Hand-over after the visit to a telemedicine company. They sell remote scanning stations to hospitals and supply the distant doctor's console themselves. From us they want the patient's end: a six-axis robot arm holding an ultrasound probe, on a wheeled cabinet with scanner and monitor. They plan 100 a year.

**Work**
- The probe follows the doctor's hand in position and angle, and presses with a set force of 3 to 40 N.
- Pointing straight down, it reaches skin 500 mm beyond the cart's bed-side edge, 650 to 900 mm above the floor.
- Other tools will come: 5 kg on an ISO 9409-1-50-4-M6 flange.
- If power fails, the arm stays up. The probe may settle by 20 mm at most.
- A helper can stop it at the cart and at the probe.
- The lying patient and the standing helper must each be able to see the doctor on the monitor.

**Place**
- One helper wheels it between wards: 140 kg at most, on 950 x 1000 mm of floor. Arm and monitor may overhang.
- The helper may lean on the push handle with 200 N.
- 230 V, 800 VA. IEC 60601-1, including its slopes: 5° in use, 10° when moved.
- It is wiped with disinfectant. Half a litre of water or gel spilled on top must not reach live parts.
- Electronics must be reachable with arm and scanner in place.

**Given equipment**
- Scanner: 340 x 350 mm, 5.4 kg, 230 V, 120 W.
- Probe: handle 32 x 20 mm; its cable ends in a 72 x 23 mm plug.
- Monitor: 15 inch, 372 x 284 mm, 3.1 kg, VESA 75.
- A keyboard, spare probes and 55 mm gel bottles stay within the helper's reach.

**Cost**
USD 30,000 to make, without scanner and probes. Processes and suppliers are open.

## Design

**How high the arm must stand**

The probe's tip lies 271 mm below the last wrist centre, so skin at 900 mm puts the wrist at 1171 mm. The links are 425 and 392 mm long, and the wrist adds 95 mm outward.

I first consider a low arm deck at 500 mm, with the scanner above. Its shoulder sits at 589 mm, and the straight arm reaches √(817² − 582²) + 95 = 668 mm. The front castors can swing out to 272 mm in front of the arm's axis, so only 396 mm remain of the 500 asked.

With the arm on top at 870 mm, the shoulder is at 959 mm. Reach becomes √(817² − 212²) + 95 = 884 mm, or 612 mm beyond the castors. The arm therefore takes the bed side of the top, and the scanner stands behind it, facing the helper.

**Buying an arm or building joints**

A complete bought arm would take most of the USD 30,000. I buy the gears, motors and encoders and build the joints.

One joint size throughout would be simplest. But a large joint weighs about 2.5 kg more than a small one, and three at the wrist add 3 × 2.5 × 9.81 × 0.85 = 63 N m at the shoulder. So there are two sizes, three joints of each: 120 mm barrels for base, shoulder and elbow, 76 mm for the wrist. That gives 300 housings of each size a year, sand cast in A356 and then machined. A metal mould would have few pieces to pay for it.

The large housing's lid-screw bosses are 11 mm wide on a 4 mm wall and would freeze after the wall that feeds them. The foundry sets an iron chill against each.

**What the shoulder carries**

- At full stretch, with the flange tilted outward, 5 kg gives 5 × 9.81 × 0.943 = 46 N m. Arm and probe tool add about 61 N m by estimate, so the total is 107 N m.
- The large strain wave gear is rated 67 N m and peaks at 150. The full 5 kg exceeds the rating. Whether the probe tool alone stays inside it isn't shown: 61 of 67 N m is too close for an estimate, so the pieces' weights and levers must be summed before release. Above 67 the shoulder needs a larger gear for the probe too. The next gear size would be wider than the barrel, so I accept the limit on 5 kg tools only if the buyer can.
- The motor gives 1.25 N m × 101 = 126 N m before the gear's losses. Such gears lose 20 to 30 %, which leaves 88 to 101 N m: too little for the full 5 kg at full stretch. How far out it still lifts them is to be tested.
- At the elbow the 5 kg gives 5 × 9.81 × 0.518 = 25 N m. Forearm, wrist and tool weigh about 6 kg and add less than 30, so it stays inside its 67.
- At the first wrist joint, 5 kg centred on the flange face gives 5 × 9.81 × 0.125 = 6.1 N m. With the wrist's own weight that is about 7.5 of 7.8 N m, which proves nothing until the wrist is weighed; if it comes out over, this joint needs a larger gear even here. A load centred farther out exceeds the rating.

The upper arm is an 88.9 x 4.76 mm aluminium tube. At its turned ends 107 N m gives about 5 MPa.

**Holding still without power**

Spring-applied disc brakes have no play, but six of them cost more and lengthen every joint. Instead, a spring pushes a pin between the twelve teeth of a star on the motor shaft.

In a large joint the star sits between two bronze washers under a 220 N wave spring, so it slips rather than breaks when caught at speed. It holds 2 × 0.25 × 220 N × 16 mm = 1.8 N m, which is about 180 N m at the joint.

The price is play. A motor can turn 30° before a tooth meets the pin, or 0.30° at the joint. Pointing down at full stretch, over the levers of shoulder, elbow and first wrist joint (912 + 487 + 95 mm), the play alone lets the probe settle by up to 7.7 mm. Tilted outward until its tip is level with the first wrist joint, the levers grow to 1105 + 680 + 287 mm and it settles by up to 10.7 mm. Six teeth would double that to 21.5 mm, more than the 20 allowed.

**From flange to skin**

Below the ISO flange come an adapter, a six-axis force sensor, a collar, a stem and the probe clamp. A 40 N side force at the tip gives 40 × 0.182 = 7.3 N m at the sensor's far face, against its 15.

The clamp's aluminium halves close metal to metal on 3 mm silicone pads, each squeezed by 0.4 mm. Screw torque therefore cannot crush the probe. A stop button in the clamp presses two break contacts, like the larger stop on the deck.

**Wires inside, probe cable outside**

Supply and bus run through the hollow joints from board to board. The large joints' 13 mm bore passes the power plugs. Beyond the elbow a fuse allows thinner wire and an 8.6 mm bore.

The probe's 72 x 23 mm plug can pass neither, so its cable runs along the arm with the sensor's, in loops at wrist, elbow and shoulder. The controller limits each joint's range to suit those loops. There are no hard stops.

**A cabinet that opens round its load**

A 9.5 mm steel base plate carries four 100 mm castors, set wider than the cabinet. Above it stands a welded frame of 38.1 mm square tube, under a 9.5 mm top plate that takes arm, monitor post and tray pedestal. No cover carries the arm.

At 100 carts a year, injection tools for panels half a metre high don't pay. Bent sheet can't give the rounded corners that wipe clean. The large covers are thermoformed from ABS with 3 mm walls, drafted and trimmed by router. The flat bed-side panel is bent aluminium.

The push handle is bolted to two frame beams. A 200 N lean, 215 mm behind them, gives 200 × 0.215 / 2 = 22 N m on each. At one end of the handle, nearly all of the 43 N m can fall on one beam. The side covers' slots are open to the back, so the covers come off with the handle in place.

**Spills and heat**

Foam gaskets, squeezed from 4 to 2.7 mm, close the deck round the arm's riser and the monitor's post. A bonded shroud surrounds the tray's pedestal.

Two fans draw room air through a sealed duct. At about 70 m³/h, 200 W warm it by some 9 K.

**One monitor for two people**

A fixed mast suits either the patient or the helper. I use a swivelling boom with a parallel link, which keeps the screen upright while it comes down by 177 × (sin 45° − sin 5°) = 110 mm. A 320 N gas spring carries the weight, and friction holds what remains. The screen also turns on its head and tilts 20° down to the patient.

**Assembly and service**

Joints are built on the bench and joined from the base outward, each lead threaded plug first. The finished arm then goes onto its base. Shelves with the electronics slide in from the side. The side covers, the rear cover and the bed-side panel go on last and come off first, with arm, scanner and monitor in place.

**Check against the brief**

The larger gears, barrels and motor that 5 kg tools may need aren't in the model below. The brakes' test, the sum of the shoulder's load, the run of the cables' loops and the buyer's answer on these tools hold up its release.

- Six directions: met. Force of 3 to 40 N: the sensor covers it. Along the probe it asks 40 × 0.095 = 3.8 N m of the first wrist joint, within its rating; 40 N sideways at the tip would ask 40 × 0.271 = 10.8 N m of the first or the second, depending on its direction, over the 7.8. The controller must therefore keep side forces under 7.8 / 0.271 = 29 N, less what the weight of wrist and tool takes, or both joints need larger gears. Control is to be tested.
- Reach: met, 612 mm at 900 mm skin height and 639 mm at 650 mm.
- 5 kg: missed as a continuous load at full stretch (107 N m against the gear's 67 and the motor's 101 at best), and at the first wrist joint when centred farther out than the flange face, though inside the gears' peaks. I ask the buyer how far out, and centred how far from the flange, 5 kg must be held. For full stretch the shoulder needs a larger gear in a wider barrel and a stronger motor, and the base less turn toward the tray, which the present lid clears by only 5 mm. For a load centred beyond the flange face, the first wrist joint needs a larger gear and barrel, and from about 75 mm out the second too (5 × 9.81 × 0.157 = 7.7 N m). Each kilogram that this adds costs the shoulder 9.81 × 0.82 = 8 N m, and the probe tool leaves it 67 − 61 = 6, so the shoulder must then grow as well.
- Power failure: to be tested, from rest and from full speed. With the probe tilted far outward at full stretch, play takes 10.7 of the 20 mm, and 20 − 10.7 = 9.3 mm remain for the star's slip as the pin catches it. Whether the pins drop into the gaps between twelve teeth at speed belongs to that test. Full speed is too fast over the patient: at the drives' 90°/s the outstretched tip moves at 1.57 × 1.105 = 1.7 m/s, and stopping that in 20 mm would take 1.7² / 0.04 = 72 m/s², more than the slipping star can give. The controller therefore limits the speed there to what the test shows to stop within 20 mm.
- Two stops: met. Monitor for patient and helper: ranges provided, sight lines to be tested.
- Mass: 120 kg by budget, to be weighed.
- Floor: met. With the drawer shut the cart is 851 mm deep and 774 mm wide over swung castors, about 835 mm with the scanner's network lead. With the drawer pulled out it is 851 + 145 = 996 mm deep; slides that open 175 mm would make it 1026. The keyboard is only 136 mm deep and lies near the drawer's front edge, so all its keys come out from under the tray.
- Handle: up to 43 N m on one beam; to be load tested, at its ends too.
- 800 VA: to be tested. Full ratings add up to 576 + 48 + 120 + 101 = 845 W before losses, so the controller caps the arm at 350 W. That makes 350 + 48 + 120 + 101 = 619 W and leaves 181 for losses and power factor. Whether the arm still keeps up with the doctor's hand belongs to the test.
- IEC 60601-1, slopes and spills: to be tested. An isolation transformer, bonded metal and the wide base serve them. The mains inlet's boot must be tried on the fused inlet.
- Disinfectant: not shown. Some agents craze ABS where forming left stress, so formed covers must be tried with the hospitals' wipes, and get another sheet if they crack.
- Access: met. Given equipment: scanner, monitor, probe and keyboard have their mounts, and five cups hold probes and bottles.
- Cost: not costed. Own joints in two sizes, sand castings, pin brakes and formed covers serve it.

Other weak spots are the outside cables, which depend on software limits, and the small housings' bosses, which are cast without chills. I section one housing from the first lot; if its bosses are porous, they get chills too. The cables' loops must be run through all the joints' ranges before release.

design.py (build123d, millimetres) builds the pieces and their assembly, and ends with product, the parts list, where each made piece names the folder of its shop programs. Its other words: bodies: what moves as one, the first standing still; joins: how the copies of a body hold; joints: a tree, each at 0 in the pose drawn; stops: copies that meet at the end of a range; loops: pins that close a linkage; couples: gears, screws, belts and cables; springs: their two ends; cables: drawn only; order: each copy with the way it comes from, and how far; show: about six seconds of the product at work; carries: the load of its use; yearly: how many are made in a year; spec: the ratings, loads, sizes and flows of such a product; drives: what moves each axis; tools: tool points with their payload. Part 1 of 6:

FILE: design.py
"""Patient-side cart of a remote ultrasound robot: a six-axis arm with a probe, on a wheeled cabinet with scanner and monitor."""

import math
from collections import defaultdict, namedtuple
from dataclasses import dataclass
from functools import cache

from build123d import *


# ---------------------------------------------------------------- the arm's axes and pose
MOUNT_Z = 870  # the face that the arm stands on
SHOULDER_RISE = 89.2
SHOULDER_OFFSET = 135.85
UPPER_ARM = 425
FOREARM = 392.25
WRIST_OFFSET = 109.15  # J5 beside the plane of J1
WRIST_STEP = 94.65
FLANGE_DROP = 82.3
ELBOW_OFFSET = SHOULDER_OFFSET + WRIST_STEP - WRIST_OFFSET
BASE_TURN, ARM_LIFT, ELBOW_FOLD, WRIST_LIFT, PROBE_LEAN, PROBE_TURN = 14, 46, 86, 46, 13, 150


@dataclass(frozen=True)
class JointSize:
    """One size of self-contained joint. Z is its axis, toward the lid."""

    name: str
    radius: float  # barrel
    wall: float
    blend: float  # between barrel and stub
    out: float  # output face
    pitch: float  # from one housing's stub axis to the next one's barrel axis
    stub_r: float
    socket_r: float
    socket_depth: float
    throat_r: float  # cored opening behind the socket
    rim: float  # height of the slanted rim on the axis
    lid_top: float
    lid_edge: float
    lid_screw: float
    lid_screw_r: float
    boss_r: float
    screw: float  # gear, hub and socket screws
    gear_screws: int
    gear_screw_r: float
    gear_screw_length: float
    hub_screw_r: float
    hub_screw_length: float
    socket_screws: int
    socket_screw_length: float
    gear_r: float
    gear_length: float
    gear_ring: float  # width of the crossed roller bearing's outer ring
    spline_r: float  # outside of the circular spline
    pilot_r: float  # bore of the circular spline
    cam_width: float  # wave generator
    relief: float  # behind the flexspline's diaphragm, which must be free to flex
    can_flange: float
    web: float
    web_r: float
    stator_r: float
    stack: float
    winding: float  # how far the end windings stand out
    gap_r: float
    rotor_r: float
    can_r: float
    shaft_r: float
    shaft_bore_r: float
    bearing: str
    bearing_r: float
    bearing_width: float
    key: float  # square, in inch sizes
    tube_r: float
    tube_bore_r: float
    tube_seat_r: float  # the inner tube's turned ends
    seal: tuple  # the motor shaft's seal: bore, outside diameter, width
    lead_angle: float  # where the motor's leads leave its can
    friction_d: float  # the brake's two friction washers
    brake_spring: tuple  # its wave spring: outside diameter, strip, newtons as fitted
    preload: tuple  # the front bearing's wave washer: bore, outside diameter, strip, newtons
    clip: tuple  # DIN 471: thickness, width, height of the lugs, gap
    groove_r: float
    pin_r: float  # brake pin from the axis
    post_r: float  # board spacers from the axis
    board_r: float

    stub_end = property(lambda s: s.pitch + s.out)
    skirt = property(lambda s: s.out + SEAM_GAP)
    seat = property(lambda s: s.out + s.gear_length)
    web_low = property(lambda s: s.seat + s.can_flange)
    carrier_low = property(lambda s: s.seat + s.relief)
    stack_low = property(lambda s: s.carrier_low + 2 + s.winding)
    stack_top = property(lambda s: s.stack_low + s.stack)
    lead_z = property(lambda s: s.stack_top + s.winding / 2 + 0.7)
    rear_bearing = property(lambda s: s.stack_top + s.winding + 1.5)
    front_bearing = property(lambda s: s.out + HUB_PILOT - s.bearing_width)
    can_top = property(lambda s: s.rear_bearing + s.bearing_width + 1.5)
    cam_top = property(lambda s: s.out + HUB_PILOT + 1.5 + s.cam_width)
    race_r = property(lambda s: s.shaft_r + 0.32 * (s.bearing_r - s.shaft_r))
    lip_r = property(lambda s: s.bearing_r - 0.32 * (s.bearing_r - s.shaft_r))
    hub_foot = property(lambda s: s.radius + 0.5 - s.pitch)  # end of the boss that holds the inner tube
    boss_flat_r = property(lambda s: round(s.tube_r + 5.5))  # milled on the barrel, where the next joint's boss stands before it
    carrier_r = property(lambda s: s.stator_r + 0.8)
    relief_r = property(lambda s: s.spline_r + 1.5)  # 1 onto the flexspline's thick rim
    rim_seal_r = property(lambda s: s.spline_r + 3.5)
    encoder_low = property(lambda s: s.can_top + FLEX_Z + FLEX_THICK)
    board_top = property(lambda s: s.can_top + LONG_SPACER + BOARD_THICK)


LARGE = JointSize(
    "Large", radius=60, wall=4, blend=4, out=-61, pitch=SHOULDER_OFFSET, stub_r=57, socket_r=53, socket_depth=12, throat_r=49,
    rim=43, lid_top=66, lid_edge=9, lid_screw=3, lid_screw_r=53, boss_r=5.5,
    screw=4, gear_screws=12, gear_screw_r=51, gear_screw_length=40, hub_screw_r=38.5, hub_screw_length=14, socket_screws=10, socket_screw_length=10,
    gear_r=55, gear_length=40, gear_ring=26, spline_r=42.5, pilot_r=32, cam_width=11, relief=1, can_flange=4, web=10, web_r=45,
    stator_r=35, stack=18, winding=5, gap_r=25.5, rotor_r=20, can_r=38, shaft_r=12.5, shaft_bore_r=9.5,
    bearing="6805", bearing_r=18.5, bearing_width=7, key=25.4 / 8, tube_r=15.875 / 2, tube_bore_r=6.5, tube_seat_r=7.75, seal=(28, 40, 7), lead_angle=25,
    friction_d=39, brake_spring=(35, 0.6, 220), preload=(31, 36.5, 0.4, 60), clip=(1.2, 3, 4.4, 4.2), groove_r=11.95, pin_r=30.5, post_r=35.3, board_r=42)
SMALL = JointSize(
    "Small", radius=38, wall=3.2, blend=3, out=-44, pitch=WRIST_STEP, stub_r=36.5, socket_r=33.5, socket_depth=9, throat_r=30.5,
    rim=31, lid_top=54, lid_edge=7, lid_screw=2.5, lid_screw_r=32.4, boss_r=3.8,
    screw=3, gear_screws=8, gear_screw_r=32, gear_screw_length=25, hub_screw_r=22, hub_screw_length=10, socket_screws=8, socket_screw_length=8,
    gear_r=35, gear_length=28.5, gear_ring=17, spline_r=25, pilot_r=18.5, cam_width=8, relief=0.8, can_flange=3, web=6, web_r=28.5,
    stator_r=25, stack=8, winding=4, gap_r=17.5, rotor_r=13, can_r=27, shaft_r=8.5, shaft_bore_r=6.25,
    bearing="6803", bearing_r=13, bearing_width=5, key=25.4 * 3 / 32, tube_r=11.112 / 2, tube_bore_r=4.3, tube_seat_r=5.4, seal=(20, 28, 4), lead_angle=35,
    friction_d=26, brake_spring=(24, 0.3, 60), preload=(21.4, 25.6, 0.3, 40), clip=(1, 2.3, 3.8, 3.3), groove_r=8.1, pin_r=19.5, post_r=24.3, board_r=27.4)

RATIO = 101  # flexspline held, circular spline turning
SEAM_GAP = 1  # the slide ring narrows it to 0.2: a gap seal against dust, which doesn't rub
HUB_PILOT = 2.5
FIT = 0.03  # on the radius, off the spigot
BOND = 0.025  # on the radius, in a bonded seat
GRIP = 0.005  # on the radius, at a bearing's inner ring and the key
SLIP = 0.012  # on the radius, round a bearing's outer ring
PRESS = 0.02  # on the radius, at the inner tube's foot
LEAD = 0.5  # lead-in chamfers
O_RING, O_RING_GROOVE = 1, (1.4, 0.75)  # the cord; width and depth of its groove
RIM_GROOVE = 25.4 / 16  # width of the O-ring's groove in the motor can
CARRIER_RIM, CARRIER_WEB = 2, 1.2  # the disc that holds the shaft seal
BOSS_FLAT = 2  # under the barrel's cast face; it leaves the boss 2.5
PIN_D, PIN_LENGTH, PIN_ANGLE = 3, 8, 180  # the dowels that clock cans, hubs, flanges and the tool
PIN_Z, PIN_OUT, PIN_SLOT = 3, 2, (25.4 / 8, 5)  # under a socket's mouth, and out of the spigot; width and depth of the socket's slot
SUNK = 0.3  # countersunk heads under a round face
RIM_SLANT = 14
GASKET, GASKET_FOAM = 1, 1.5  # the lid's collars stop it when the foam is squeezed by a third
LID_WALL, MOULD_DRAFT = 2.2, 1
LID_SEAT = 5.5  # lid screw's head above the rim
LID_ANGLES = (60, 180, 300)
BOSS_HANG = 14
BAND, BAND_STRETCH = 1.2, 0.8  # how far a band stands out, and how far it is stretched on the radius
POST_ANGLES = (90, 210, 330)
SOLENOID_ANGLE, READER_ANGLE, ABSOLUTE_ANGLE = 150, 270, 118
LEAD_NOTCH = (6, 4.3)  # in the housing's web: its width, and how far it goes beyond the eye
FOOT_SCREWS, FOOT_THICK = 9, 2.5  # of solenoid and reader
SOLENOID_HEIGHT, PIN_STROKE, PIN_SPRING = 13, 3, (6, 8)
DISC_Z, STAR_Z, SHAFT_END = 5, 14, 21.6  # above the motor can
STAR_TEETH, STAR_THICK, SHIM = 12, 1.52, 0.5  # the shim is chosen to set the brake's slip
FRICTION, TAB_DEEP = 1.21, 1.2  # a friction washer's thickness, and the keyway for its tab
WAVE_GAP, SLIP_GAP, SLIP_FREE = 0.8, 1.6, 2.6  # room for the bearing's wave washer; room and free height of the brake's wave spring
WAVE_PRESS = 0.2
LONG_SPACER, BOARD_THICK, SHORT_SPACER, FLEX_THICK = 23, 1.6, 6, 0.46
FLEX_Z = LONG_SPACER + BOARD_THICK + SHORT_SPACER
ENCODER_THICK, RING_HUB, RING_SCREW_ANGLE = 5.5, 4.2, 135
TUBE_FLAT = (25.4 / 8, 0.2)  # for the absolute encoder's set screw: width and depth

# The power and bus sockets of a drive board: the mouth, with X pointing out of it; the wires' height over the board's top; how far the plug stands out; the wires' pitch.
Port = namedtuple("Port", "mouth rise plug pitch")
XT30, MR30, PICO_LOCK, SH = (2.6, 9, 5), (-BOARD_THICK - 2.6, 9, 3.5), (1, 2, 2), (1.7, 2, 0)
PORTS = {LARGE: {"stub supply": Port(Pos(40.5, -7), *XT30), "stub bus": Port(Pos(40.6, 4.2), *SH), "tube supply": Port(Rot(0, 0, 238) * Pos(33, 0), *XT30), "tube bus": Port(Rot(0, 0, 167) * Pos(40.6, 0), *SH),
                 "wrist supply": Port(Rot(0, 0, 190) * Pos(39, 0), *PICO_LOCK), "motor": Port(Rot(0, 0, LARGE.lead_angle) * Pos(42.2, 0), *MR30)},
         SMALL: {"stub supply": Port(Pos(25.4, 3), *PICO_LOCK), "stub bus": Port(Pos(24.8, -5.7), *SH), "tube supply": Port(Rot(0, 0, 238) * Pos(26, 0), *PICO_LOCK), "tube bus": Port(Rot(0, 0, 190) * Pos(26.2, 0), *SH),
                 "motor": Port(Rot(0, 0, SMALL.lead_angle) * Pos(25.7, 0), -BOARD_THICK - 1, 2, 2)}}

# ---------------------------------------------------------------- links
BASE_R, BASE_FOOT, BASE_SCREW_R = 74.5, 14, 66  # four 8.5 holes on a 132 circle, two 8 mm pins
BASE_TOP = SHOULDER_RISE + LARGE.out
UPPER_TUBE_D = 88.9
FORE_TUBE_D = 73.025
UPPER_TUBE_WALL, FORE_TUBE_WALL = 4.76, 3
TUBE_STOP = 1.5  # shoulders that tubes stand on
CONE_LENGTH, LIP_WIDTH = 22, 6
UPPER_SEAT_R, FORE_SEAT_R = 44.15, 33.8  # the upper tube's ends are turned, the forearm tube's bored
TUBE_PIN, TUBE_PIN_Z = (4, 6), 8  # two dowels at each end of the forearm, under the clamp ring
UPPER_TUBE_START = LARGE.stub_end - LARGE.socket_depth + TUBE_STOP
UPPER_TUBE_LENGTH = UPPER_ARM - 2 * UPPER_TUBE_START
TUBE_SCREWS = 5
ELBOW_NECK_R, ELBOW_WALL, ELBOW_RING = 39.5, 4.2, 13
ELBOW_THROAT = ELBOW_OFFSET + LARGE.out - ELBOW_RING - ELBOW_NECK_R  # radius of the inner corner
ELBOW_NECK_X = LARGE.stub_r + ELBOW_THROAT
SPIGOT_LENGTH, WRIST_COLLAR = 20, 8
SPIGOT_R = FORE_SEAT_R - BOND
FORE_TUBE_LENGTH = FOREARM - SMALL.stub_end - WRIST_COLLAR - ELBOW_NECK_X
RING_WIDTH, RING_WALL, RING_LUG, RING_SCREW_X, RING_GAP = 14, 4, 8.5, 45.5, 0.5
TIE_EYE = 8.2  # from a tube to the middle of the outside cables

# ---------------------------------------------------------------- tool, from J5 down the probe's axis
ISO_FACE_R, ISO_SCREW_R, ISO_RECESS_R = 31.5, 25, 15.75  # ISO 9409-1-50-4-M6
ADAPTER_R, ADAPTER_THICK = 34, 7
SENSOR_R, SENSOR_THICK, SENSOR_SCREW_R = 33, 23, 27.5
SENSOR_PILOT_R, SENSOR_PILOT, SENSOR_PIN_R, TOOL_PIN_OUT = 14, 2, 21, 3.5  # a spigot and a dowel at each of its faces
COLLAR_R, COLLAR_LOW_R, COLLAR_THICK, COLLAR_SCREW_R = 29, 26, 20, 21
COLLAR_ANGLES = (30, 150, 270)
STEM_WIDTH, STEM_LENGTH, STEM_Y, STEM_SCREW = 28, 42, (12, 23), (5, 17.7)
STEM_PIN_X = 10.3  # two dowels at each end
CLAMP_WIDTH, CLAMP_HEIGHT, CLAMP_BACK, CLAMP_FRONT, CLAMP_SCREW_X = 56, 54, 25, 18, 22
HANDLE_WIDE, HANDLE_THICK, PAD, PAD_SQUEEZE = 32, 20, 3, 0.4  # the probe's handle and its soft liners
PAD_SLOTS, PAD_SLOT, PAD_PITCH = 6, (20, 3), 7
POCKET_Y = HANDLE_THICK / 2 + PAD - PAD_SQUEEZE
PROBE_HEAD, PROBE_WIDE, PROBE_THICK, PROBE_LENGTH = 42, 72, 30, 113
SENSOR_TOP = -FLANGE_DROP - ADAPTER_THICK
COLLAR_TOP = SENSOR_TOP - SENSOR_THICK
STEM_TOP = COLLAR_TOP - COLLAR_THICK
CLAMP_TOP = STEM_TOP - STEM_LENGTH
PROBE_TIP = CLAMP_TOP - CLAMP_HEIGHT - PROBE_HEAD - 1
SLEEVE_R, SLEEVE_SCREW_Z = 40, -61
PLUG_ANGLE, PLUG_Z, PLUG_R, PLUG_LENGTH = 130, COLLAR_TOP + 8, 5, 24  # of the sensor's cable

# ---------------------------------------------------------------- cabinet
COVER = 3  # wall of the formed covers
FRONT, HALF_WIDTH, SEAM_X = -145, 267.5, 144
WHITE_LOW, WHITE_TOP, DIP_Z = 290, 830, 790
DIP_Y = (98, 145)
SEAM_Y, BACK_SLOPE, BACK_DEPTH, BACK_LENGTH = 304, 12, 100, 510  # the seam to the rear cover, at the height of the dip
FRONT_CORNER, BACK_CORNER, COVER_EDGE = 50, 80, 8
DRAFT = 2.5  # of the formed covers' walls
PANEL = 3.04
SCREW_ROWS = (315, 764)
PANEL_SCREW_X, COVER_SCREW_X = 129, 175
VENT_Z, VENT_ROW, VENT_PITCH, VENT_SLOT, VENT_LONG, VENT_SHORT = 683, 9, 39, 3.5, 23, 9
POCKET_X, POCKET_Z, POCKET_WIDE, POCKET_TALL, POCKET_DEEP = 200, 597, 38, 100, 22
DECK_HALF, DECK_Y, DECK_HIGH, DECK_LOW, DECK_RAMP = 256, (-139, 388), 862, 838, (92, 134)
DECK_CORNERS, DECK_EDGE, DECK_DRAFT, DECK_FOOT, DECK_BLEND = (45, 85), 11, 4, 750, 2
SEAT_R, SEAT_RISE, SEAT_FOOT_R = 83, 2.5, 80
FOAM, FOAM_GAP, FOAM_HUG = 4, 2.7, 0.5  # the cabinet's gaskets: as cut, as squeezed, and how far a bore is stretched on the radius
STOP_AT, BUTTONS_AT = (-195, 162), ((102, -98), (153, -98))
DECK_SCREWS = ((-60, 178), (60, 178), (-195, 198), (195, 198))
SEALING_WASHER = 1  # under each of them
ANTENNA, ANTENNA_AT = (20, 100, 2), (215, -20)  # one under each side of the deck
GRIP_Z, GRIP_Y, GRIP_X, GRIP_BACK, GRIP_TALL, GRIP_THICK, GRIP_EDGE, GRIP_BENDS = 735, 250, 310, 465, 38.1, 15.875, 6, (32, 110)
GRIP_END, GRIP_SCREWS, FILLER_SCREW_X, GRIP_PLAY = 170, (185, 230), 253, 0.5  # where its ends reach to inside the covers, and their screws
CUP_X, CUP_Z, CUP_Y, CUP_PITCH, CUP_R, CUP_LIP_R, CUP_TALL, CUP_LIP, CUP_WALL = 312, 672, -3, 96, 34, 40, 82, 24, 3
CUP_SCREWS, CUP_SLOT = ((-12, 32), (12, 32)), 9
HOOK_Z, HOOK_SCREWS, HOOK_REACH, HOOK_FLARE = 620, (34, 45), 30, 9  # the screws lie between its tip and the cup, where a driver reaches them
SKIRT_HALF, SKIRT_CORNER, SKIRT_SCREW_Z, SKIRT_END_SCREW = 235, 50, 245, 16

# base and frame
CASTOR_HEIGHT, WHEEL_R, CASTOR_TRAIL = 135, 50, 34
CASTORS = ((-290, -175), (290, -175), (-270, 360), (270, 360))
BASE_PLATE, BASE_SPACER = 9.53, 40
PLATE_TOP = CASTOR_HEIGHT + BASE_PLATE
PLINTH_LOW, PLINTH_TOP = 130, PLATE_TOP + BASE_SPACER + COVER
PLINTH_SCREWS = [(x, y) for x in (-205, 205) for y in (-60, 190)]
POST, POST_WALL, POST_X, RAIL, TUBE_CORNER = 38.1, 3, 120, 25.4, 4.5
RIVET_HEAD = 1  # of the rivet nuts that the skirt lies on
STRAP, STRAP_TALL, STRAP_HALF = 4.76, 30, 192
POST_Y = (FRONT + PANEL + STRAP + POST / 2, 250)
FLAT = 9.53  # foot bars, rails and top plate
FOOT_BAR, FOOT_BOLT_X = 50.8, 160
FRAME_TOP = 821
POST_LOW, POST_TOP = PLATE_TOP + FLAT, FRAME_TOP - FLAT
SHELF_Z, SHELF, SHELF_HALF, SHELF_Y = (320, 625), 2.28, 225, (-97, 195)
SHELF_SCREWS = [(x, y) for x in (-POST_X, POST_X) for y in (-62, 184)]
TAB_Y, TAB_WIDE, TAB_SCREW_Z = (CUP_Y, 160), 30, 22  # on the shelves' ends, for the side covers
GRIP_BEAM = (POST_X + POST / 2, GRIP_SCREWS[1] + 14)  # from the post to its end
STAY, STAY_SCREW_X, LOW_STAY_AT, TOP_STAY_AT = 3.04, 100, -470, -120
FAN, FAN_THICK, FAN_X, FAN_RISE, FAN_SCREWS = 80, 25, 48, 60, 71.5
INTAKE_SLOT, INTAKE_PITCH, INTAKE_COUNT = 26, (29.5, 7), (6, 11)  # the slots before the fans, across and up
FAN_DUCT_WALL, FAN_DUCT_LIP = 2, 5.5
SPEAKER_SCREWS = 53
RISER_R, RISER_BORE_R = 75, 50
INLET_Z, INLET_CUT, INLET_SCREW_X, INLET_DEEP = 240, (27.5, 47.5), 20, 32
COUPLER_X, COUPLER_HOLE, COUPLER_DEEP, COUPLER_SCREWS = 55, 24, 28, ((-9.5, 12), (9.5, -12))  # D-size panel cut-outs for network and USB
EARTH_X, EARTH_STUD_Z = 60, 450
Case = namedtuple("Case", "wide deep tall at")  # a bought box with a mounting ear at each side
TRANSFORMER = Case(190, 170, 110, (0, 66))
CONTROLLER = Case(390, 230, 250, (0, 62))
COMPUTER = Case(190, 190, 70, (-95, 75))
ROUTER = Case(130, 90, 32, (130, 130))
SUPPLY = Case(129, 97, 30, (130, 10))
EAR = 4

# ---------------------------------------------------------------- tray, scanner, monitor
TRAY_HALF, TRAY_Y, TRAY_LOW, TRAY_TOP, TRAY_CORNERS = 225, (180, 575), 892, 944, (30, 25)
TRAY_SEAM, TRAY_STEP = 922, 1.2  # the seam round its sides is a formed step
TRAY_SEAT, TRAY_SEAT_D = TRAY_TOP - 0.4, 16  # spot faces under the scanner's feet
PAN, PAN_HALF, PAN_LOW = 4.76, 200, 900
PEDESTAL_HALF, PEDESTAL_Y, PEDESTAL_FOOT = 100, (205, 296), 34
PEDESTAL_TOP = TRAY_TOP - COVER - PAN
PEDESTAL_SCREWS = [(x, y) for x in (-1, 1) for y in (214, 282)]
PEDESTAL_TOP_X, PEDESTAL_FOOT_X = 70, 121
SHROUD_GAP, SHROUD_WALL, SHROUD_FOOT = 5, 2.5, 6  # round the pedestal
ENTRY_X, ENTRY_Y, ENTRY_Z, ENTRY_WINDOW, ENTRY_SCREW_X, ENTRY_THICK = 55, 190, 866, (50, 24), 31.5, 5  # for the scanner's leads, in the shroud's front
TRAY_SCREWS = [(x, y) for x in (-110, 110) for y in (250, 490)]  # under the scanner
KEYBOARD_LEAD = (-50, 924)  # x and z
SLIDE_Y, SLIDE_Z, SLIDE_LENGTH, SLIDE_THICK, SLIDE_TRAVEL, SLIDE_SCREWS = 320, 915, 210, 10, 145, (20, 185)
DRAWER_HALF, DRAWER_LOW, DRAWER_SHEET = PAN_HALF - PAN - SLIDE_THICK, 899, 1.52
KEYBOARD_SCREWS = [(x, y) for x in (-150, 150) for y in (450, 555)]
SCANNER_Y, SCANNER_HALF, SCANNER_DEEP, SCANNER_TALL, SCANNER_FOOT = 212, 170, 350, 36, 4
SCANNER_FEET = [(x, y) for y in (228, 28, 320) for x in (-140, 140)]  # from its back edge
SCANNER_SCREWS = SCANNER_FEET[:2]
PROBE_PLUGS, PLUG_REACH, PLUG_RISE, PLUG_SLEEVE = (80, 170), 34, 19, 28
SCANNER_LEADS, SIDE_PLUGS, SIDE_PLUG_REACH, ENTRY_PITCH = (6, 5, 5), (25, 50, 75), 34, 15  # mains, video and network
LID_HINGE, LID_LENGTH, LID_THICK, LID_LEAN, LID_OPEN = (12, 51), 260, 20, 3, 110
SCREEN, SCREEN_RISE = (304, 228), 134
MONITOR, MONITOR_THICK, MONITOR_Z, VESA = (372, 284), 38, 1150, 75  # VESA 75, four M4
PIVOT_AT, PIVOT_R, PIVOT_FOOT = (164, -25), 10, 30
HARD_COAT = 0.04  # on the head pin, which runs in bare aluminium; half of it grows outward
KNUCKLE_R, KNUCKLE_TALL, KNUCKLE_REACH, LUG = 17, 38, 50, 16
WASHER = 1.5
BOOM_LENGTH, BOOM_R, BOOM_HALF, BOOM_SLOPE, BOOM_TURN, MONITOR_TURN = 177, 31, 19, 45, 12, -12
LIFT, TILT_DOWN = 40, 20  # how far the boom's slope comes down, and the screen leans toward the bed
BRACKET, BRACKET_LEG, HEAD_FLANGE = 7.94, 63.5, 13  # behind the monitor
HINGE, HINGE_LEAF, HINGE_BARREL, HINGE_RISE, HINGE_SCREWS = 60, 7, 16, 8.5, 36

# ISO metric screws: pitch, clearance hole, key, cap head's diameter
METRIC = {2: (0.4, 2.4, 1.5, 3.8), 2.5: (0.45, 2.9, 2, 4.5), 3: (0.5, 3.4, 2.5, 5.5), 4: (0.7, 4.5, 3, 7), 5: (0.8, 5.5, 4, 8.5),
          6: (1, 6.6, 5, 10), 8: (1.25, 9, 6, 13), 10: (1.5, 11, 8, 16), 12: (1.75, 13, 10, 18)}
CLINCH = {4: (5.4, 7.9), 5: (6.4, 8.7)}  # self-clinching nuts: hole and body
UP, DOWN = (0, 0, 1), (0, 0, -1)
ON = (Align.CENTER, Align.CENTER, Align.MIN)


# ================================================================ shapes that many pieces use
def tan(angle):
    return math.tan(math.radians(angle))


def polar(r, angle, z=0):
    return (r * math.cos(math.radians(angle)), r * math.sin(math.radians(angle)), z)


def around(count, first=None):
    """Even angles round a circle, half a step off the X axis."""
    return [(180 / count if first is None else first) + k * 360 / count for k in range(count)]


def rod(r, low, high, plane=Plane.XY):
    return Solid.make_cylinder(r, high - low, plane.offset(low))


def block(x, y, z):
    return Solid.make_box(x[1] - x[0], y[1] - y[0], z[1] - z[0], Plane((x[0], y[0], z[0])))


def outline(corners):
    """A face from corners (x, y) or (x, y, radius)."""
    points, ends, edges = [Vector(*c[:2]) for c in corners], [], []
    for k, corner in enumerate(corners):
        p, r = points[k], corner[2] if len(corner) > 2 else 0
        a, b = (points[k - 1] - p).normalized(), (points[(k + 1) % len(points)] - p).normalized()
        half = math.radians(a.get_angle(b)) / 2
        ends.append((p + a * (r / math.tan(half)), p + (a + b).normalized() * (r / math.sin(half) - r), p + b * (r / math.tan(half))) if r else (p, p, p))
    for k, (start, middle, end) in enumerate(ends):
        if (end - start).length > 1e-6:
            edges.append(Edge.make_three_point_arc(start, middle, end))
        if (ends[(k + 1) % len(ends)][0] - end).length > 1e-6:
            edges.append(Edge.make_line(end, ends[(k + 1) % len(ends)][0]))
    face = Face(Wire(edges))
    return face if face.normal_at().Z > 0 else -face


def rounded(x, y, r):
    return outline([(x[0], y[0], r), (x[1], y[0], r), (x[1], y[1], r), (x[0], y[1], r)])


def turns(corners):
    """1 at each outside corner of a polygon, -1 at each inside one."""
    p = [Vector(*c[:2]) for c in corners]
    sense = sum(a.cross(b).Z for a, b in zip(p, p[1:] + p[:1]))
    return [math.copysign(1, sense * (p[k] - p[k - 1]).cross(p[(k + 1) % len(p)] - p[k]).Z) for k in range(len(p))]


def inset(corners, by):
    """An anticlockwise polygon with its edges moved inward, by one distance or one for each edge; its radii follow."""
    p = [Vector(*c[:2]) for c in corners]
    by = by if isinstance(by, list) else [by] * len(p)
    normals = [Vector(0, 0, 1).cross(b - a).normalized() for a, b in zip(p, p[1:] + p[:1])]
    moved = []
    for k, (corner, turn) in enumerate(zip(corners, turns(corners))):
        m, n = normals[k - 1], normals[k]
        step = Vector(by[k - 1] * n.Y - by[k] * m.Y, by[k] * m.X - by[k - 1] * n.X) / m.cross(n).Z
        moved.append(((p[k] + step).X, (p[k] + step).Y, corner[2] - turn * by[k] if len(corner) > 2 and corner[2] else 0))
    return moved


def section(corners, lead=LEAD):
    """Half section of a turned piece from (radius, z); its square outside corners get a lead-in."""
    points, broken = [Vector(*c[:2]) for c in corners], []
    for k, (corner, turn) in enumerate(zip(corners, turns(corners))):
        p = points[k]
        a, b = points[k - 1] - p, points[(k + 1) % len(points)] - p
        size = min(lead, round(0.25 * min(a.length, b.length), 1))
        if len(corner) == 2 and turn > 0 and p.X > 0 and size >= 0.2 and abs(a.get_angle(b) - 90) < 1:
            broken += [tuple(p + way.normalized() * size)[:2] for way in (a, b)]
        else:
            broken.append(corner)
    return Plane.XZ * outline(broken)


def bent(line, thick, radius):
    """Section of a sheet bent along its middle line, with that inside radius."""
    p, sides = [Vector(*q) for q in line], ([], [])
    normals = [Vector(0, 0, 1).cross(b - a).normalized() for a, b in zip(p, p[1:])]
    for k, point in enumerate(p):
        m, n = normals[max(k - 1, 0)], normals[min(k, len(normals) - 1)]
        for side, way in zip(sides, (1, -1)):
            q, turn = point + (m + n) * (way * thick / 2 / (1 + m.dot(n))), m.cross(n).Z * way
            side.append((q.X, q.Y, 0 if abs(turn) < 1e-9 else radius if turn > 0 else radius + thick))
    return outline(sides[0] + sides[1][::-1])


def sharp_edges(solid, above):
    faces = defaultdict(list)
    for face in solid.faces():
        for edge in face.edges():
            faces[edge].append(face)
    return [e for e, f in faces.items() if len(f) == 2 and (e @ 0.5).Z > above and f[0].normal_at(e @ 0.5).dot(f[1].normal_at(e @ 0.5)) < 0.999]


def tub(corners, height, drafts, edge, wall=0, below=0, sweeps=None, roof=None):
    """Body of a thermoformed cover, open at z = 0: drafted walls, round corners, a rounded top edge. With wall: the room inside.
    sweeps: larger radii for the top edges of some walls; roof: a solid that shapes the top."""
    drafts = drafts if isinstance(drafts, list) else [drafts] * len(corners)
    low, high = ([Vector(x, y, z) for x, y, _ in inset(corners, [wall + z * tan(d) for d in drafts])] for z in (-below, height - wall))
    walls = [[low[k - 1], low[k], high[k], high[k - 1]] for k in range(len(low))]
    body = Solid(Shell([Face(Wire.make_polygon(f)) for f in (low, high, *walls)])).fix()
    for k, r in (sweeps or {}).items():
        body = body.fillet(r - wall, [body.edges().sort_by_distance((high[k] + high[(k + 1) % len(high)]) / 2)[0]])
    for k, (_, _, r) in enumerate(inset(corners, wall)):
        if r:
            body = body.fillet(r, [body.edges().sort_by_distance((low[k] + high[k]) / 2)[0]])
    if roof:
        body = (body & roof).solid()
    return body.fillet(edge - wall, sharp_edges(body, 0.5 - below)).solid()


Bore = namedtuple("Bore", "at along d depth tap through seat sink")  # tap: the thread's pitch, or 0


def plain(at, along, d, depth, through=True, seat=None, sink=0):
    """A drilled hole; seat: diameter and depth of a counterbore; sink: diameter of a countersink."""
    return Bore(tuple(at), tuple(along), d, depth, 0, through, seat, sink)


def clear(at, along, m, depth, seat=0, sunk=None):
    """Clearance for a screw, with a counterbore so deep, or a countersink for a head that lies so far under the face."""
    return plain(at, along, METRIC[m][1], depth, seat=(METRIC[m][3] + 1, seat) if seat else None, sink=0 if sunk is None else 2.24 * m + 2 * sunk)


def tapped(at, along, m, depth, through=False, fine=None):
    """A thread; fine: its pitch, if that isn't the coarse one."""
    return Bore(tuple(at), tuple(along), m, depth, fine or METRIC[m][0], through, None, 0)


def clinched(at, along, m, depth):
    """For a self-clinching nut on the sheet's far side."""
    return plain(at, along, CLINCH[m][0], depth)


def inward(angle):
    return polar(-1, angle)


def drilled_depth(hole):
    """How deep the drill's full diameter goes: two pitches past a blind thread."""
    return hole.depth + (0 if hole.through else 2 * hole.tap)


def drill(holes):
    """Cuts these holes in the piece that is being built."""
    cutters = []
    for hole in holes:
        r, top, bottom = hole.d / 2, -0.2, hole.depth + 0.2 * hole.through
        mouth = [(hole.seat[0] / 2, top), (hole.seat[0] / 2, hole.seat[1]), (r, hole.seat[1])] if hole.seat else [(hole.sink / 2 - top, top), (r, hole.sink / 2 - r)] if hole.sink else [(r, top)]
        core = r - hole.tap / 2
        point = [(0, bottom)] if hole.through else [(core, bottom), (core, drilled_depth(hole))] * bool(hole.tap) + [(0, drilled_depth(hole) + 0.6 * core)]
        cutters.append(Plane(hole.at, z_dir=hole.along).location * Solid.revolve(Plane.XZ * outline([(0, top), *mouth, (r, bottom), *point]), 360, Axis.Z))
    add(cutters, mode=Mode.SUBTRACT)


def threads(holes):
    """The tapped holes of a bought unit, as the product lists them."""
    return [{"male": False, "d": h.d, "pitch": h.tap, "from": h.at, "to": tuple(Vector(h.at) + Vector(h.along) * h.depth)} for h in holes if h.tap]


# ================================================================ standard parts
def key_socket(flats, top, depth):
    return Solid.extrude(outline([polar(flats / math.sqrt(3), a, 0) for a in around(6)]).moved(Pos(0, 0, top)), (0, 0, -depth))


def cap_screw(m, length):
    """ISO 4762."""
    r = METRIC[m][3] / 2
    with BuildPart() as screw:
        revolve(Plane.XZ * outline([(0, -length), (0.38 * m, -length), (m / 2, 0.12 * m - length), (m / 2, 0), (r, 0), (r, 0.9 * m), (r - 0.1 * m, m), (0, m)]), Axis.Z)
        add(key_socket(METRIC[m][2], m, 0.55 * m), mode=Mode.SUBTRACT)
    return screw.part


def button_screw(m, length):
    """ISO 7380."""
    r, high, flats = {3: 2.85, 4: 3.8, 5: 4.75, 6: 5.25, 8: 7}[m], 0.55 * m, {3: 2, 4: 2.5, 5: 3, 6: 4, 8: 5}[m]
    with BuildPart() as screw:
        revolve(Plane.XZ * outline([(0, -length), (0.38 * m, -length), (m / 2, 0.12 * m - length), (m / 2, 0), (r, 0), (r, 0.15 * high), (0.8 * r, 0.65 * high, 0.5 * m), (0.42 * r, high), (0, high)]), Axis.Z)
        add(key_socket(flats, high, 0.6 * high), mode=Mode.SUBTRACT)
    return screw.part


def sunk_screw(m, length):
    """ISO 10642."""
    with BuildPart() as screw:
        revolve(Plane.XZ * outline([(0, -length), (0.4 * m, -length), (m / 2, 0.1 * m - length), (m / 2, -0.62 * m), (1.12 * m, 0), (0, 0)]), Axis.Z)
        add(key_socket({3: 2, 4: 2.5, 5: 3, 6: 4}[m], 0, 0.44 * m), mode=Mode.SUBTRACT)
    return screw.part


def tapping_screw(d, length):
    with BuildPart() as screw:
        revolve(Plane.XZ * outline([(0, -length), (0.1 * d, -length), (d / 2, 0.8 * d - length), (d / 2, 0), (0.95 * d, 0), (0.95 * d, 0.48 * d), (0.62 * d, 0.83 * d), (0, 0.83 * d)]), Axis.Z)
        add([block((-a, a), (-b, b), (0.4 * d, d)) for a, b in ((0.5 * d, 0.1 * d), (0.1 * d, 0.5 * d))], mode=Mode.SUBTRACT)
    return screw.part


def set_screw(m, length):
    """ISO 4026."""
    with BuildPart() as screw:
        revolve(Plane.XZ * outline([(0, -length), (0.38 * m, -length), (m / 2, 0.12 * m - length), (m / 2, 0), (0, 0)]), Axis.Z)
        add(key_socket(0.45 * m, 0, 0.58 * m), mode=Mode.SUBTRACT)
    return screw.part


def clinch_nut(m):
    hole, body = CLINCH[m]
    with BuildPart() as clinch:
        revolve(section([(m / 2, -0.9), (hole / 2, -0.9), (hole / 2, 0), (body / 2, 0), (body / 2, 2), (m / 2, 2)], 0), Axis.Z)
    return clinch.part


def make_rivet_nut():
    """M5 with a flat head. It is drawn as sold, without the collar that its neck folds to"""
    with BuildPart() as rivet:
        revolve(section([(2.5, -12), (3.5, -12), (3.5, 0), (5, 0), (5, RIVET_HEAD), (2.8, RIVET_HEAD), (2.8, -6.5), (2.5, -6.5)], 0), Axis.Z)
    return rivet.part


def wave_spring(bore_d, outer_d, strip, gap):
    """Three waves. It stands in its gap from z = 0, and is drawn a little into what it presses on."""
    wave = (gap + WAVE_PRESS - strip) / 2
    rims = [Edge.make_spline([polar(d / 2, a, wave - WAVE_PRESS / 2 + polar(wave, 3 * a)[0]) for a in around(36, 0)], periodic=True) for d in (bore_d, outer_d)]
    with BuildPart() as spring:
        extrude(Face.make_surface_from_curves(*rims), strip, UP)
    return spring.part


def o_ring(bore_d):
    with BuildPart() as ring:
        Torus((bore_d + O_RING) / 2, O_RING / 2)
    return ring.part


def shaft_seal(s):
    """DIN 3760 type A. Its open side looks along +Z, to the grease; the lip is drawn as it sits on the shaft."""
    bore_d, outer_d, w = s.seal
    r, h = bore_d / 2, (outer_d - bore_d) / 2
    case = [(0.93, 0), (1, 0.1), (1, 0.9), (0.93, 1), (0.72, 1), (0.72, 0.28)]
    lip = [(0.3, 0.28), (0.25, 0.42), (0.4, 0.6), (0.36, 0.88), (0.3, 0.95), (0.23, 0.95), (0, 0.72), (0.205, 0.28), (0.22, 0)]
    with BuildPart() as seal:
        revolve(Plane.XZ * outline([(r + a * h, b * w) for a, b in case] + [(r + a * w, b * w) for a, b in lip]), Axis.Z)
    return seal.part


def make_thumb_screw():
    """DIN 653, M4 x 12."""
    with BuildPart() as screw:
        revolve(section([(0, -12), (2, -12), (2, 0), (8, 0), (8, 3.5), (0, 3.5)], 0.4), Axis.Z)
        with PolarLocations(8, 46):
            Box(0.6, 0.6, 8, rotation=(0, 0, 45), mode=Mode.SUBTRACT)  # knurl
    return screw.part


def nut(m, flats, high, insert=0):
    with BuildPart() as body:
        add(key_socket(flats, high, high))
        Cylinder(0.45 * flats, high + insert, align=ON)
        Hole(m / 2)
    return body.part


def sleeve(bore_d, outer_d, length):
    with BuildPart() as ring:
        Cylinder(outer_d / 2, length, align=ON)
        Hole(bore_d / 2)
    return ring.part


def dowel(d, length):
    """ISO 2338."""
    with BuildPart() as pin:
        Cylinder(d / 2, length, align=ON)
        chamfer(pin.edges().filter_by(GeomType.CIRCLE), d / 10)
    return pin.part


def inner_ring(s):
    return sleeve(2 * s.shaft_r, 2 * s.race_r, s.bearing_width)


def outer_ring(s):
    """With its two rubber seals, whose lips lie on the inner ring."""
    w, lips = s.bearing_width, s.race_r + 0.02
    with BuildPart() as ring:
        revolve(section([(lips, 0.3), (s.lip_r, 0.3), (s.lip_r, 0), (s.bearing_r, 0), (s.bearing_r, w), (s.lip_r, w), (s.lip_r, w - 0.3), (lips, w - 0.3)], 0), Axis.Z)
    return ring.part


# ================================================================ the joint, in two sizes
def rim_plane(s, lift=0):
    return Plane(Pos(0, 0, s.rim) * Rot(0, -RIM_SLANT, 0)).offset(lift)


def rim_height(s, angle):
    return s.rim + polar(s.lid_screw_r, angle)[0] * tan(RIM_SLANT)


def stub_face(s):
    """The socket in a housing's stub: Z points out of it."""
    return Plane((s.stub_end, 0, 0), x_dir=UP, z_dir=(1, 0, 0)).location


def socket_holes(s, face):
    """Countersunk holes round a socket whose mouth lies at face."""
    planes = [Plane(face * Pos(polar(s.stub_r, a, -s.socket_depth / 2)) * Plane(origin=(0, 0, 0), z_dir=inward(a)).location) for a in around(s.socket_screws)]
    return [clear(p.origin, p.z_dir, s.screw, s.stub_r - s.socket_r + 0.2, sunk=SUNK) for p in planes]


def spigot_holes(s, z, depth=None):
    """The threads that a socket's screws go into."""
    return [tapped(polar(s.socket_r, a, z), inward(a), s.screw, depth or 2.1 * s.screw, bool(depth)) for a in around(s.socket_screws)]


def spigot_pin_hole(s, mouth):
    """For the dowel that clocks a spigot, whose socket's mouth is at this height."""
    return plain(polar(s.socket_r, PIN_ANGLE, mouth - PIN_Z), inward(PIN_ANGLE), PIN_D, PIN_LENGTH - PIN_OUT + 0.5, False)


def pin_slot(s, face):
    """The dowel slides into it; the band hides both."""
    wide, deep = PIN_SLOT
    return face * Rot(0, 0, PIN_ANGLE) * block((s.socket_r - 1, s.stub_r + 1), (-wide / 2, wide / 2), (-deep, 0.2))


def socket(s, face):
    bore = Solid.revolve(Plane.XZ * outline([(0, -s.socket_depth), (s.socket_r, -s.socket_depth), (s.socket_r, -0.3), (s.socket_r + 0.5, 0.2), (0, 0.2)]), 360, Axis.Z)
    return [face * bore, pin_slot(s, face)]


@cache
def tee(s):
    """Barrel and stub with their blend, both overlong."""
    with BuildPart() as body:
        Cylinder(s.radius, 4 * s.radius, rotation=(0, 0, 180))
        add(rod(s.stub_r, 0, 2 * s.radius, Plane.YZ))
        fillet([e for e in body.edges() if e.geom_type not in (GeomType.CIRCLE, GeomType.LINE)], s.blend)
    return body.part


@cache
def housing_core(s):
    """What the core leaves hollow: the gear's room with stock, the web's eye with a notch that passes the motor's leads, the motor's room with three bosses, the throat of the stub."""
    web_top, far, (notch_wide, notch_deep) = s.web_low + s.web, 2 * s.radius, LEAD_NOTCH
    with BuildPart() as core:
        add(rod(s.throat_r, 0, far, Plane.YZ))
        add(rod(s.radius, -far, web_top), mode=Mode.SUBTRACT)
        revolve(Plane.XZ * outline([(0, -far), (s.gear_r - 2, -far), (s.gear_r - 2, s.web_low - 2, 2), (s.web_r, s.web_low - 2), (s.web_r, web_top), (s.radius - s.wall, web_top, 2), (s.radius - s.wall, far), (0, far)]), Axis.Z)
        extrude(Rot(0, 0, s.lead_angle) * Pos(0, 0, s.web_low - 5) * rounded((s.web_r - notch_wide, s.web_r + notch_deep), (-notch_wide / 2, notch_wide / 2), 2.5), s.web + 8)
        for angle in LID_ANGLES:
            boss = rounded((s.lid_screw_r - s.boss_r, s.radius + s.boss_r), (-s.boss_r, s.boss_r), s.boss_r)
            extrude(Rot(0, 0, angle) * Pos(0, 0, rim_height(s, angle) - BOSS_HANG) * boss, far, mode=Mode.SUBTRACT)
    return core.part


def web_pin_hole(s):
    return plain(polar(s.gear_screw_r, PIN_ANGLE, s.web_low), UP, PIN_D, s.web)


def housing_holes(s):
    gear = [tapped(polar(s.gear_screw_r, a, s.web_low), UP, s.screw, s.web, True) for a in around(s.gear_screws)]
    lid = [tapped(polar(s.lid_screw_r, a, rim_height(s, a) + 0.5), DOWN, s.lid_screw, 8) for a in LID_ANGLES]
    return gear + [web_pin_hole(s)] + lid + socket_holes(s, stub_face(s))

def housing(s):
    with BuildPart() as body:
        add(tee(s))
        split(bisect_by=Plane.XY.offset(s.skirt), keep=Keep.TOP)
        split(bisect_by=Plane.YZ.offset(s.stub_end), keep=Keep.BOTTOM)
        split(bisect_by=rim_plane(s), keep=Keep.BOTTOM)
        add(housing_core(s), mode=Mode.SUBTRACT)
        bore_r = s.gear_r + FIT
        revolve(Plane.XZ * outline([(0, s.skirt - 0.2), (bore_r + 0.5, s.skirt - 0.2), (bore_r, s.skirt + 0.3), (bore_r, s.web_low), (0, s.web_low)]), Axis.Z, mode=Mode.SUBTRACT)
        add(socket(s, stub_face(s)), mode=Mode.SUBTRACT)
        add(rod(s.boss_flat_r, s.radius - BOSS_FLAT, s.stub_end, Plane.YZ), mode=Mode.SUBTRACT)
        drill(housing_holes(s))
    return body.part


def lid_drum(s, wall):
    r = [s.radius - wall + (s.rim - z) * tan(MOULD_DRAFT) for z in (0, s.lid_top - wall)]
    return Solid.revolve(Plane.XZ * outline([(0, 0), (r[0], 0), (r[1], s.lid_top - wall, s.lid_edge - wall), (0, s.lid_top - wall)]), 360, Axis.Z)


def collar_r(s):
    """Round each of the lid's screws a collar reaches through the gasket to the rim."""
    return METRIC[s.lid_screw][1] / 2 + 1


@cache
def lid_body(s):
    with BuildPart() as body:
        Cylinder(s.radius + 0.7, s.lid_top, align=ON)  # the raised band along the seam
        split(bisect_by=rim_plane(s, GASKET + 2.5), keep=Keep.BOTTOM)
        add(lid_drum(s, 0))
        split(bisect_by=rim_plane(s, GASKET), keep=Keep.TOP)
        add([rod(collar_r(s), 0, rim_height(s, a) + LID_SEAT, Plane(polar(s.lid_screw_r, a))) for a in LID_ANGLES])
        split(bisect_by=rim_plane(s), keep=Keep.TOP)
    return body.part


@cache
def lid_room(s):
    with BuildPart() as room:
        add(lid_drum(s, LID_WALL))
        for angle in LID_ANGLES:
            radii = [s.boss_r + 0.5 + (z - rim_height(s, angle)) * tan(MOULD_DRAFT) / 2 for z in (0, s.lid_top)]
            add(Solid.make_cone(*radii, s.lid_top, Plane(polar(s.lid_screw_r, angle))), mode=Mode.SUBTRACT)
    return room.part


def lid(s):
    with BuildPart() as cap:
        add(lid_body(s))
        add(lid_room(s), mode=Mode.SUBTRACT)
        for angle in LID_ANGLES:
            seat, r = Plane(polar(s.lid_screw_r, angle, rim_height(s, angle) + LID_SEAT)), METRIC[s.lid_screw][3] / 2 + 0.2
            add([rod(METRIC[s.lid_screw][1] / 2, -2 * LID_SEAT, 0, seat), Solid.make_cone(r, r + 40 * tan(0.6), 40, seat)], mode=Mode.SUBTRACT)
    return cap.part


def gasket(s):
    """Lies flat in the slanted rim's plane, where the barrel is an ellipse."""
    stretch = math.hypot(1, tan(RIM_SLANT))
    eyes = [(polar(s.lid_screw_r, a)[0] * stretch, polar(s.lid_screw_r, a)[1]) for a in LID_ANGLES]
    with BuildPart() as seal:
        with BuildSketch():
            Ellipse(s.radius * stretch, s.radius)
            Ellipse((s.radius - s.wall) * stretch, s.radius - s.wall, mode=Mode.SUBTRACT)
            with Locations(eyes):
                Circle(collar_r(s) + 2.4)
                Circle(collar_r(s) + 0.4, mode=Mode.SUBTRACT)
        extrude(amount=GASKET_FOAM)
    return seal.part


def slide_ring(s):
    r, low, high = s.gear_r + FIT + 0.04, s.out + 0.2, s.skirt + 3
    with BuildPart() as ring:
        revolve(section([(r - 1.2, low), (s.radius - 0.3, low), (s.radius - 0.3, s.skirt), (r, s.skirt), (r, high), (r - 1.2, high)], 0), Axis.Z)
    return ring.part


def band_width(s):
    return s.socket_depth - 1.2 if s is LARGE else s.socket_depth - 0.5


def band(s):
    """The flat rubber ring that is stretched over a socket's screws, with the bore that it has when free."""
    return sleeve(2 * (s.stub_r - BAND_STRETCH), 2 * (s.stub_r + BAND), band_width(s))


def foot_points(s, angle):
    return [(Rot(0, 0, angle) * Pos(s.pin_r, y, s.can_top)).position for y in (-FOOT_SCREWS, FOOT_SCREWS)]


def can_holes(s):
    flange = [clear(polar(s.gear_screw_r, a, s.seat), UP, s.screw, s.can_flange) for a in around(s.gear_screws)]
    posts = [tapped(polar(s.post_r, a, s.can_top), DOWN, 2.5, 4.7) for a in POST_ANGLES]
    feet = [tapped(p, DOWN, 2, 4.2) for a in (SOLENOID_ANGLE, READER_ANGLE) for p in foot_points(s, a)]
    leads = plain(polar(s.can_r, s.lead_angle, s.lead_z), inward(s.lead_angle), s.winding + 0.5, s.can_r - s.stator_r + 1.4)
    return flange + [plain(polar(s.gear_screw_r, PIN_ANGLE, s.seat), UP, PIN_D + 0.1, s.can_flange)] + posts + feet + [leads]


def turned_can(s):
    """Holds the stator against a shoulder, the rear bearing against a lip, and the seal carrier in its mouth. Its flange bears on the flexspline's bolted rim only."""
    seat_r, shoulder_r, bearing_top, low = s.stator_r + BOND, s.stator_r - 1, s.rear_bearing + s.bearing_width, s.carrier_low
    mouth = [(seat_r, low + CARRIER_RIM), (s.carrier_r, low + CARRIER_RIM), (s.carrier_r, low), (s.relief_r, low), (s.relief_r, s.seat)]
    with BuildPart() as can:
        revolve(section([*mouth, (s.gear_r, s.seat), (s.gear_r, s.web_low), (s.can_r, s.web_low), (s.can_r, s.can_top), (s.lip_r, s.can_top), (s.lip_r, bearing_top),
                         (s.bearing_r + SLIP, bearing_top), (s.bearing_r + SLIP, s.rear_bearing), (shoulder_r, s.rear_bearing), (shoulder_r, s.stack_top), (seat_r, s.stack_top)], 0.3), Axis.Z)
    return can.part


def motor_can(s):
    """The O-ring in its flange seals the grease room on the flexspline's rim, inside the screws."""
    with BuildPart() as can:
        add(turned_can(s))
        revolve(Plane.XZ * rounded((s.rim_seal_r - RIM_GROOVE / 2, s.rim_seal_r + RIM_GROOVE / 2), (s.seat, s.seat + O_RING_GROOVE[1]), 0), Axis.Z, mode=Mode.SUBTRACT)
        drill(can_holes(s))
    return can.part


def seal_carrier(s):
    """The wall between gear and motor, bonded tight in the can and clear of the flexspline's diaphragm. Its boss holds the shaft seal."""
    (bore_d, outer_d, width), r, z = s.seal, s.carrier_r - BOND, s.carrier_low
    eye_r, seat_r, low, web = bore_d / 2 + 1.5, outer_d / 2, z - width - 0.3, z + CARRIER_WEB
    with BuildPart() as disc:
        revolve(section([(eye_r, z), (seat_r, z), (seat_r, low), (seat_r + 2, low), (seat_r + 2, z), (r, z), (r, z + CARRIER_RIM), (r - 1.6, z + CARRIER_RIM), (r - 2.4, web), (eye_r, web)], 0.3), Axis.Z)
    return disc.part


def o_ring_bores(s):
    """Of the O-rings in the motor can's flange and at the hub."""
    return 2 * s.rim_seal_r - O_RING, 2 * s.pilot_r


def key_place(s):
    """Middle height, length and floor of the key."""
    return s.cam_top - s.cam_width / 2, s.cam_width - 2, s.shaft_r - s.key / 2


def key(s, tight=GRIP):
    z, length, floor = key_place(s)
    w = s.key + 2 * tight
    with BuildPart() as bar:
        extrude(Plane.YZ.offset(floor) * rounded((-w / 2, w / 2), (z - length / 2, z + length / 2), w / 2), s.key)
    return bar.part


def friction_low(s):
    return s.can_top + STAR_Z - FRICTION


def clip_low(s):
    return s.can_top + STAR_Z + STAR_THICK + FRICTION + SLIP_GAP + SHIM


def seal_land(s):
    """Where the shaft is hardened and ground for the seal."""
    return s.cam_top + 2, s.stack_low - 4


def motor_shaft(s, stock=0):
    """stock: what is left on the journals and the seal's land for grinding."""
    r, end, groove = s.shaft_r + GRIP + stock, s.can_top + SHAFT_END, clip_low(s) - 0.1
    low, high, seat_r, land_r, land = s.stack_low - 2, s.stack_top + 2, s.rotor_r - BOND, s.seal[0] / 2, seal_land(s)
    with BuildPart() as shaft:
        revolve(section([(s.shaft_bore_r, s.front_bearing), (r, s.front_bearing), (r, s.cam_top), (land_r - 0.7, s.cam_top), (land_r + stock, land[0]), (land_r + stock, land[1], 0.5), (s.rotor_r + 1.2, land[1]), (s.rotor_r + 1.2, low),
                         (seat_r, low), (seat_r, high), (s.race_r, high, 0.5), (s.race_r, s.rear_bearing), (r, s.rear_bearing), (r, end), (s.shaft_bore_r, end)], 0.3), Axis.Z)
        add(rod(r + 1, groove, groove + s.clip[0] + 0.1) - rod(s.groove_r, groove - 1, end), mode=Mode.SUBTRACT)  # DIN 471 groove
        add(key(s, 0), mode=Mode.SUBTRACT)
        extrude(Plane.YZ.offset(s.shaft_r + GRIP - TAB_DEEP) * rounded((-s.key / 2, s.key / 2), (friction_low(s) - s.key / 2, end + s.key), s.key / 2), 2 * TAB_DEEP, mode=Mode.SUBTRACT)  # for the friction washers' tabs
    return shaft.part


def hub_seat(s):
    return s.screw + 0.6


def hub_holes(s):
    low = s.out - s.socket_depth
    return [clear(polar(s.hub_screw_r, a, low), UP, s.screw, s.socket_depth, seat=hub_seat(s)) for a in around(s.gear_screws, 0)] + spigot_holes(s, s.out - s.socket_depth / 2) + [spigot_pin_hole(s, s.out)]


def hub(s):
    """Screwed to the gear's output; the next link's socket slides over it. A wave washer preloads the front bearing while its bond cures."""
    low, top, r, pilot, floor = s.out - s.socket_depth, s.out + HUB_PILOT, s.socket_r - FIT, s.pilot_r - FIT, s.front_bearing - WAVE_GAP
    with BuildPart() as disc:
        revolve(section([(s.tube_bore_r, s.hub_foot), (s.tube_r + 3, s.hub_foot), (s.tube_r + 3, low), (r, low), (r, s.out), (pilot, s.out), (pilot, top), (s.bearing_r + SLIP, top),
                         (s.bearing_r + SLIP, floor), (s.tube_seat_r, floor), (s.tube_seat_r, s.hub_foot + TUBE_STOP), (s.tube_bore_r, s.hub_foot + TUBE_STOP)]), Axis.Z)
        drill(hub_holes(s))
    return disc.part


def flat_z(s):
    return s.encoder_low - RING_HUB / 2


def inner_tube(s):
    """Carries the wires, and brings the output's angle back to the lid end. Its foot is pressed onto a shoulder in the hub, and its top runs in the absolute encoder's bearing.
    The flat on +X gives the encoder its zero again when it has been off."""
    low, top, foot_r, (wide, deep) = s.hub_foot + TUBE_STOP, s.encoder_low + ENCODER_THICK, s.tube_seat_r + PRESS, TUBE_FLAT
    foot, neck = s.front_bearing, s.encoder_low - RING_HUB - 1
    with BuildPart() as tube:
        revolve(section([(s.tube_bore_r, low), (foot_r, low), (foot_r, foot), (s.tube_r, foot + 0.5), (s.tube_r, neck - 0.5), (s.tube_seat_r, neck), (s.tube_seat_r, top), (s.tube_bore_r, top)], 0.3), Axis.Z)
        add(block((s.tube_seat_r - deep, s.tube_r), (-s.tube_r, s.tube_r), (flat_z(s) - wide / 2, flat_z(s) + wide / 2)), mode=Mode.SUBTRACT)
    return tube.part


def friction_washer(s):
    """One lies on each side of the brake star, keyed to the motor shaft by its tab."""
    with BuildPart() as washer:
        with BuildSketch():
            Circle(s.friction_d / 2)
            Circle(s.shaft_r + 0.1, mode=Mode.SUBTRACT)
            add(rounded((s.shaft_r - TAB_DEEP + 0.2, s.shaft_r + 1), (0.1 - s.key / 2, s.key / 2 - 0.1), 0))
        extrude(amount=FRICTION)
    return washer.part


def brake_star(s):
    root, tip, half = s.pin_r - 2.5, s.pin_r + 2, 2
    with BuildPart() as star:
        with BuildSketch():
            Circle(root)
            for angle in around(STAR_TEETH):  # a gap faces the pin
                add(Rot(0, 0, angle) * rounded((root - 4, tip), (-half, half), 1))
            Circle(s.shaft_r + 0.15, mode=Mode.SUBTRACT)
        extrude(amount=STAR_THICK)
    return star.part


def encoder_screw_r(s):
    return s.tube_r + 8.5


def flex_plate(s):
    """Holds the absolute encoder's reader on three arms, which give along the axis and are stiff across it."""
    with BuildPart() as plate:
        with BuildSketch():
            Circle(s.tube_r + 11.5)
            for angle in POST_ANGLES:
                add(Rot(0, 0, angle) * rounded((0, s.post_r + 3), (-3, 3), 3))
            Circle(s.tube_r + 5.5, mode=Mode.SUBTRACT)
            with Locations([polar(s.post_r, a) for a in POST_ANGLES]):
                Circle(1.45, mode=Mode.SUBTRACT)
            with Locations([polar(encoder_screw_r(s), a) for a in (0, 180)]):
                Circle(1.2, mode=Mode.SUBTRACT)
        extrude(amount=FLEX_THICK)
    return plate.part


def drive_board(s):
    with BuildPart() as board:
        with BuildSketch():
            Circle(s.board_r)
            Circle(s.tube_r + 1, mode=Mode.SUBTRACT)
            with Locations([polar(s.post_r, a) for a in POST_ANGLES]):
                Circle(1.35, mode=Mode.SUBTRACT)
        extrude(amount=BOARD_THICK)
    return board.part


# ---------------------------------------------------------------- the joint's bought units
def flexspline(s):
    """The thin hat with the crossed roller bearing's outer ring, and the lip of that bearing's oil seal."""
    cup, low, ring_low, gap_r, lip_r = s.pilot_r - 0.3, s.out + HUB_PILOT + 0.5, s.seat - s.gear_ring, s.spline_r + 0.5, s.spline_r + 0.02
    with BuildPart() as hat:
        revolve(section([(cup - 0.6, low), (cup, low), (cup, s.seat - 1), (gap_r, s.seat - 1), (gap_r, ring_low + 2), (lip_r, ring_low + 1), (gap_r, ring_low), (s.gear_r, ring_low),
                         (s.gear_r, s.seat), (cup - 0.6, s.seat)], 0.3), Axis.Z)
        drill([clear(polar(s.gear_screw_r, a, s.seat), DOWN, s.screw, s.gear_ring) for a in around(s.gear_screws)])
    return hat.part


def spline_holes(s):
    return [tapped(polar(s.hub_screw_r, a, s.out), UP, s.screw, 2.2 * s.screw) for a in around(s.gear_screws, 0)]


def circular_spline(s):
    """The rigid ring with the crossed roller bearing's inner ring; the groove at its bore is for the hub's O-ring."""
    wide, deep = O_RING_GROOVE
    with BuildPart() as ring:
        revolve(section([(s.pilot_r, s.out + deep), (s.pilot_r + wide, s.out + deep), (s.pilot_r + wide, s.out), (s.spline_r, s.out), (s.spline_r, s.seat - 1.5), (s.pilot_r, s.seat - 1.5)], 0.3), Axis.Z)
        drill(spline_holes(s))
    return ring.part


def wave_generator(s):
    low, r, w = s.out + HUB_PILOT, s.pilot_r - 1, s.key
    with BuildPart() as cam:
        revolve(section([(s.shaft_r + 0.015, low), (s.race_r, low), (s.race_r, low + 1.5), (r, low + 1.5), (r, s.cam_top), (s.shaft_r + 0.015, s.cam_top)], 0.3), Axis.Z)
        add(block((0, s.shaft_r + s.key / 2 + 0.1), (-w / 2 - GRIP, w / 2 + GRIP), (low + 1.5, s.cam_top)), mode=Mode.SUBTRACT)
    return cam.part


def stator(s):
    with BuildPart() as stack:
        add(rod(s.stator_r, s.stack_low, s.stack_top))
        Hole(s.gap_r)
        with PolarLocations(s.gap_r, 18):
            Box(2.4, 1.2, 4 * s.stack + 20, mode=Mode.SUBTRACT)  # slot mouths
    return stack.part


def windings(s):
    with BuildPart() as coils:
        for low in (s.stack_low - s.winding, s.stack_top):
            revolve(section([(s.gap_r + 1.3, low), (s.stator_r - 2, low), (s.stator_r - 2, low + s.winding), (s.gap_r + 1.3, low + s.winding)], 1), Axis.Z)
    return coils.part
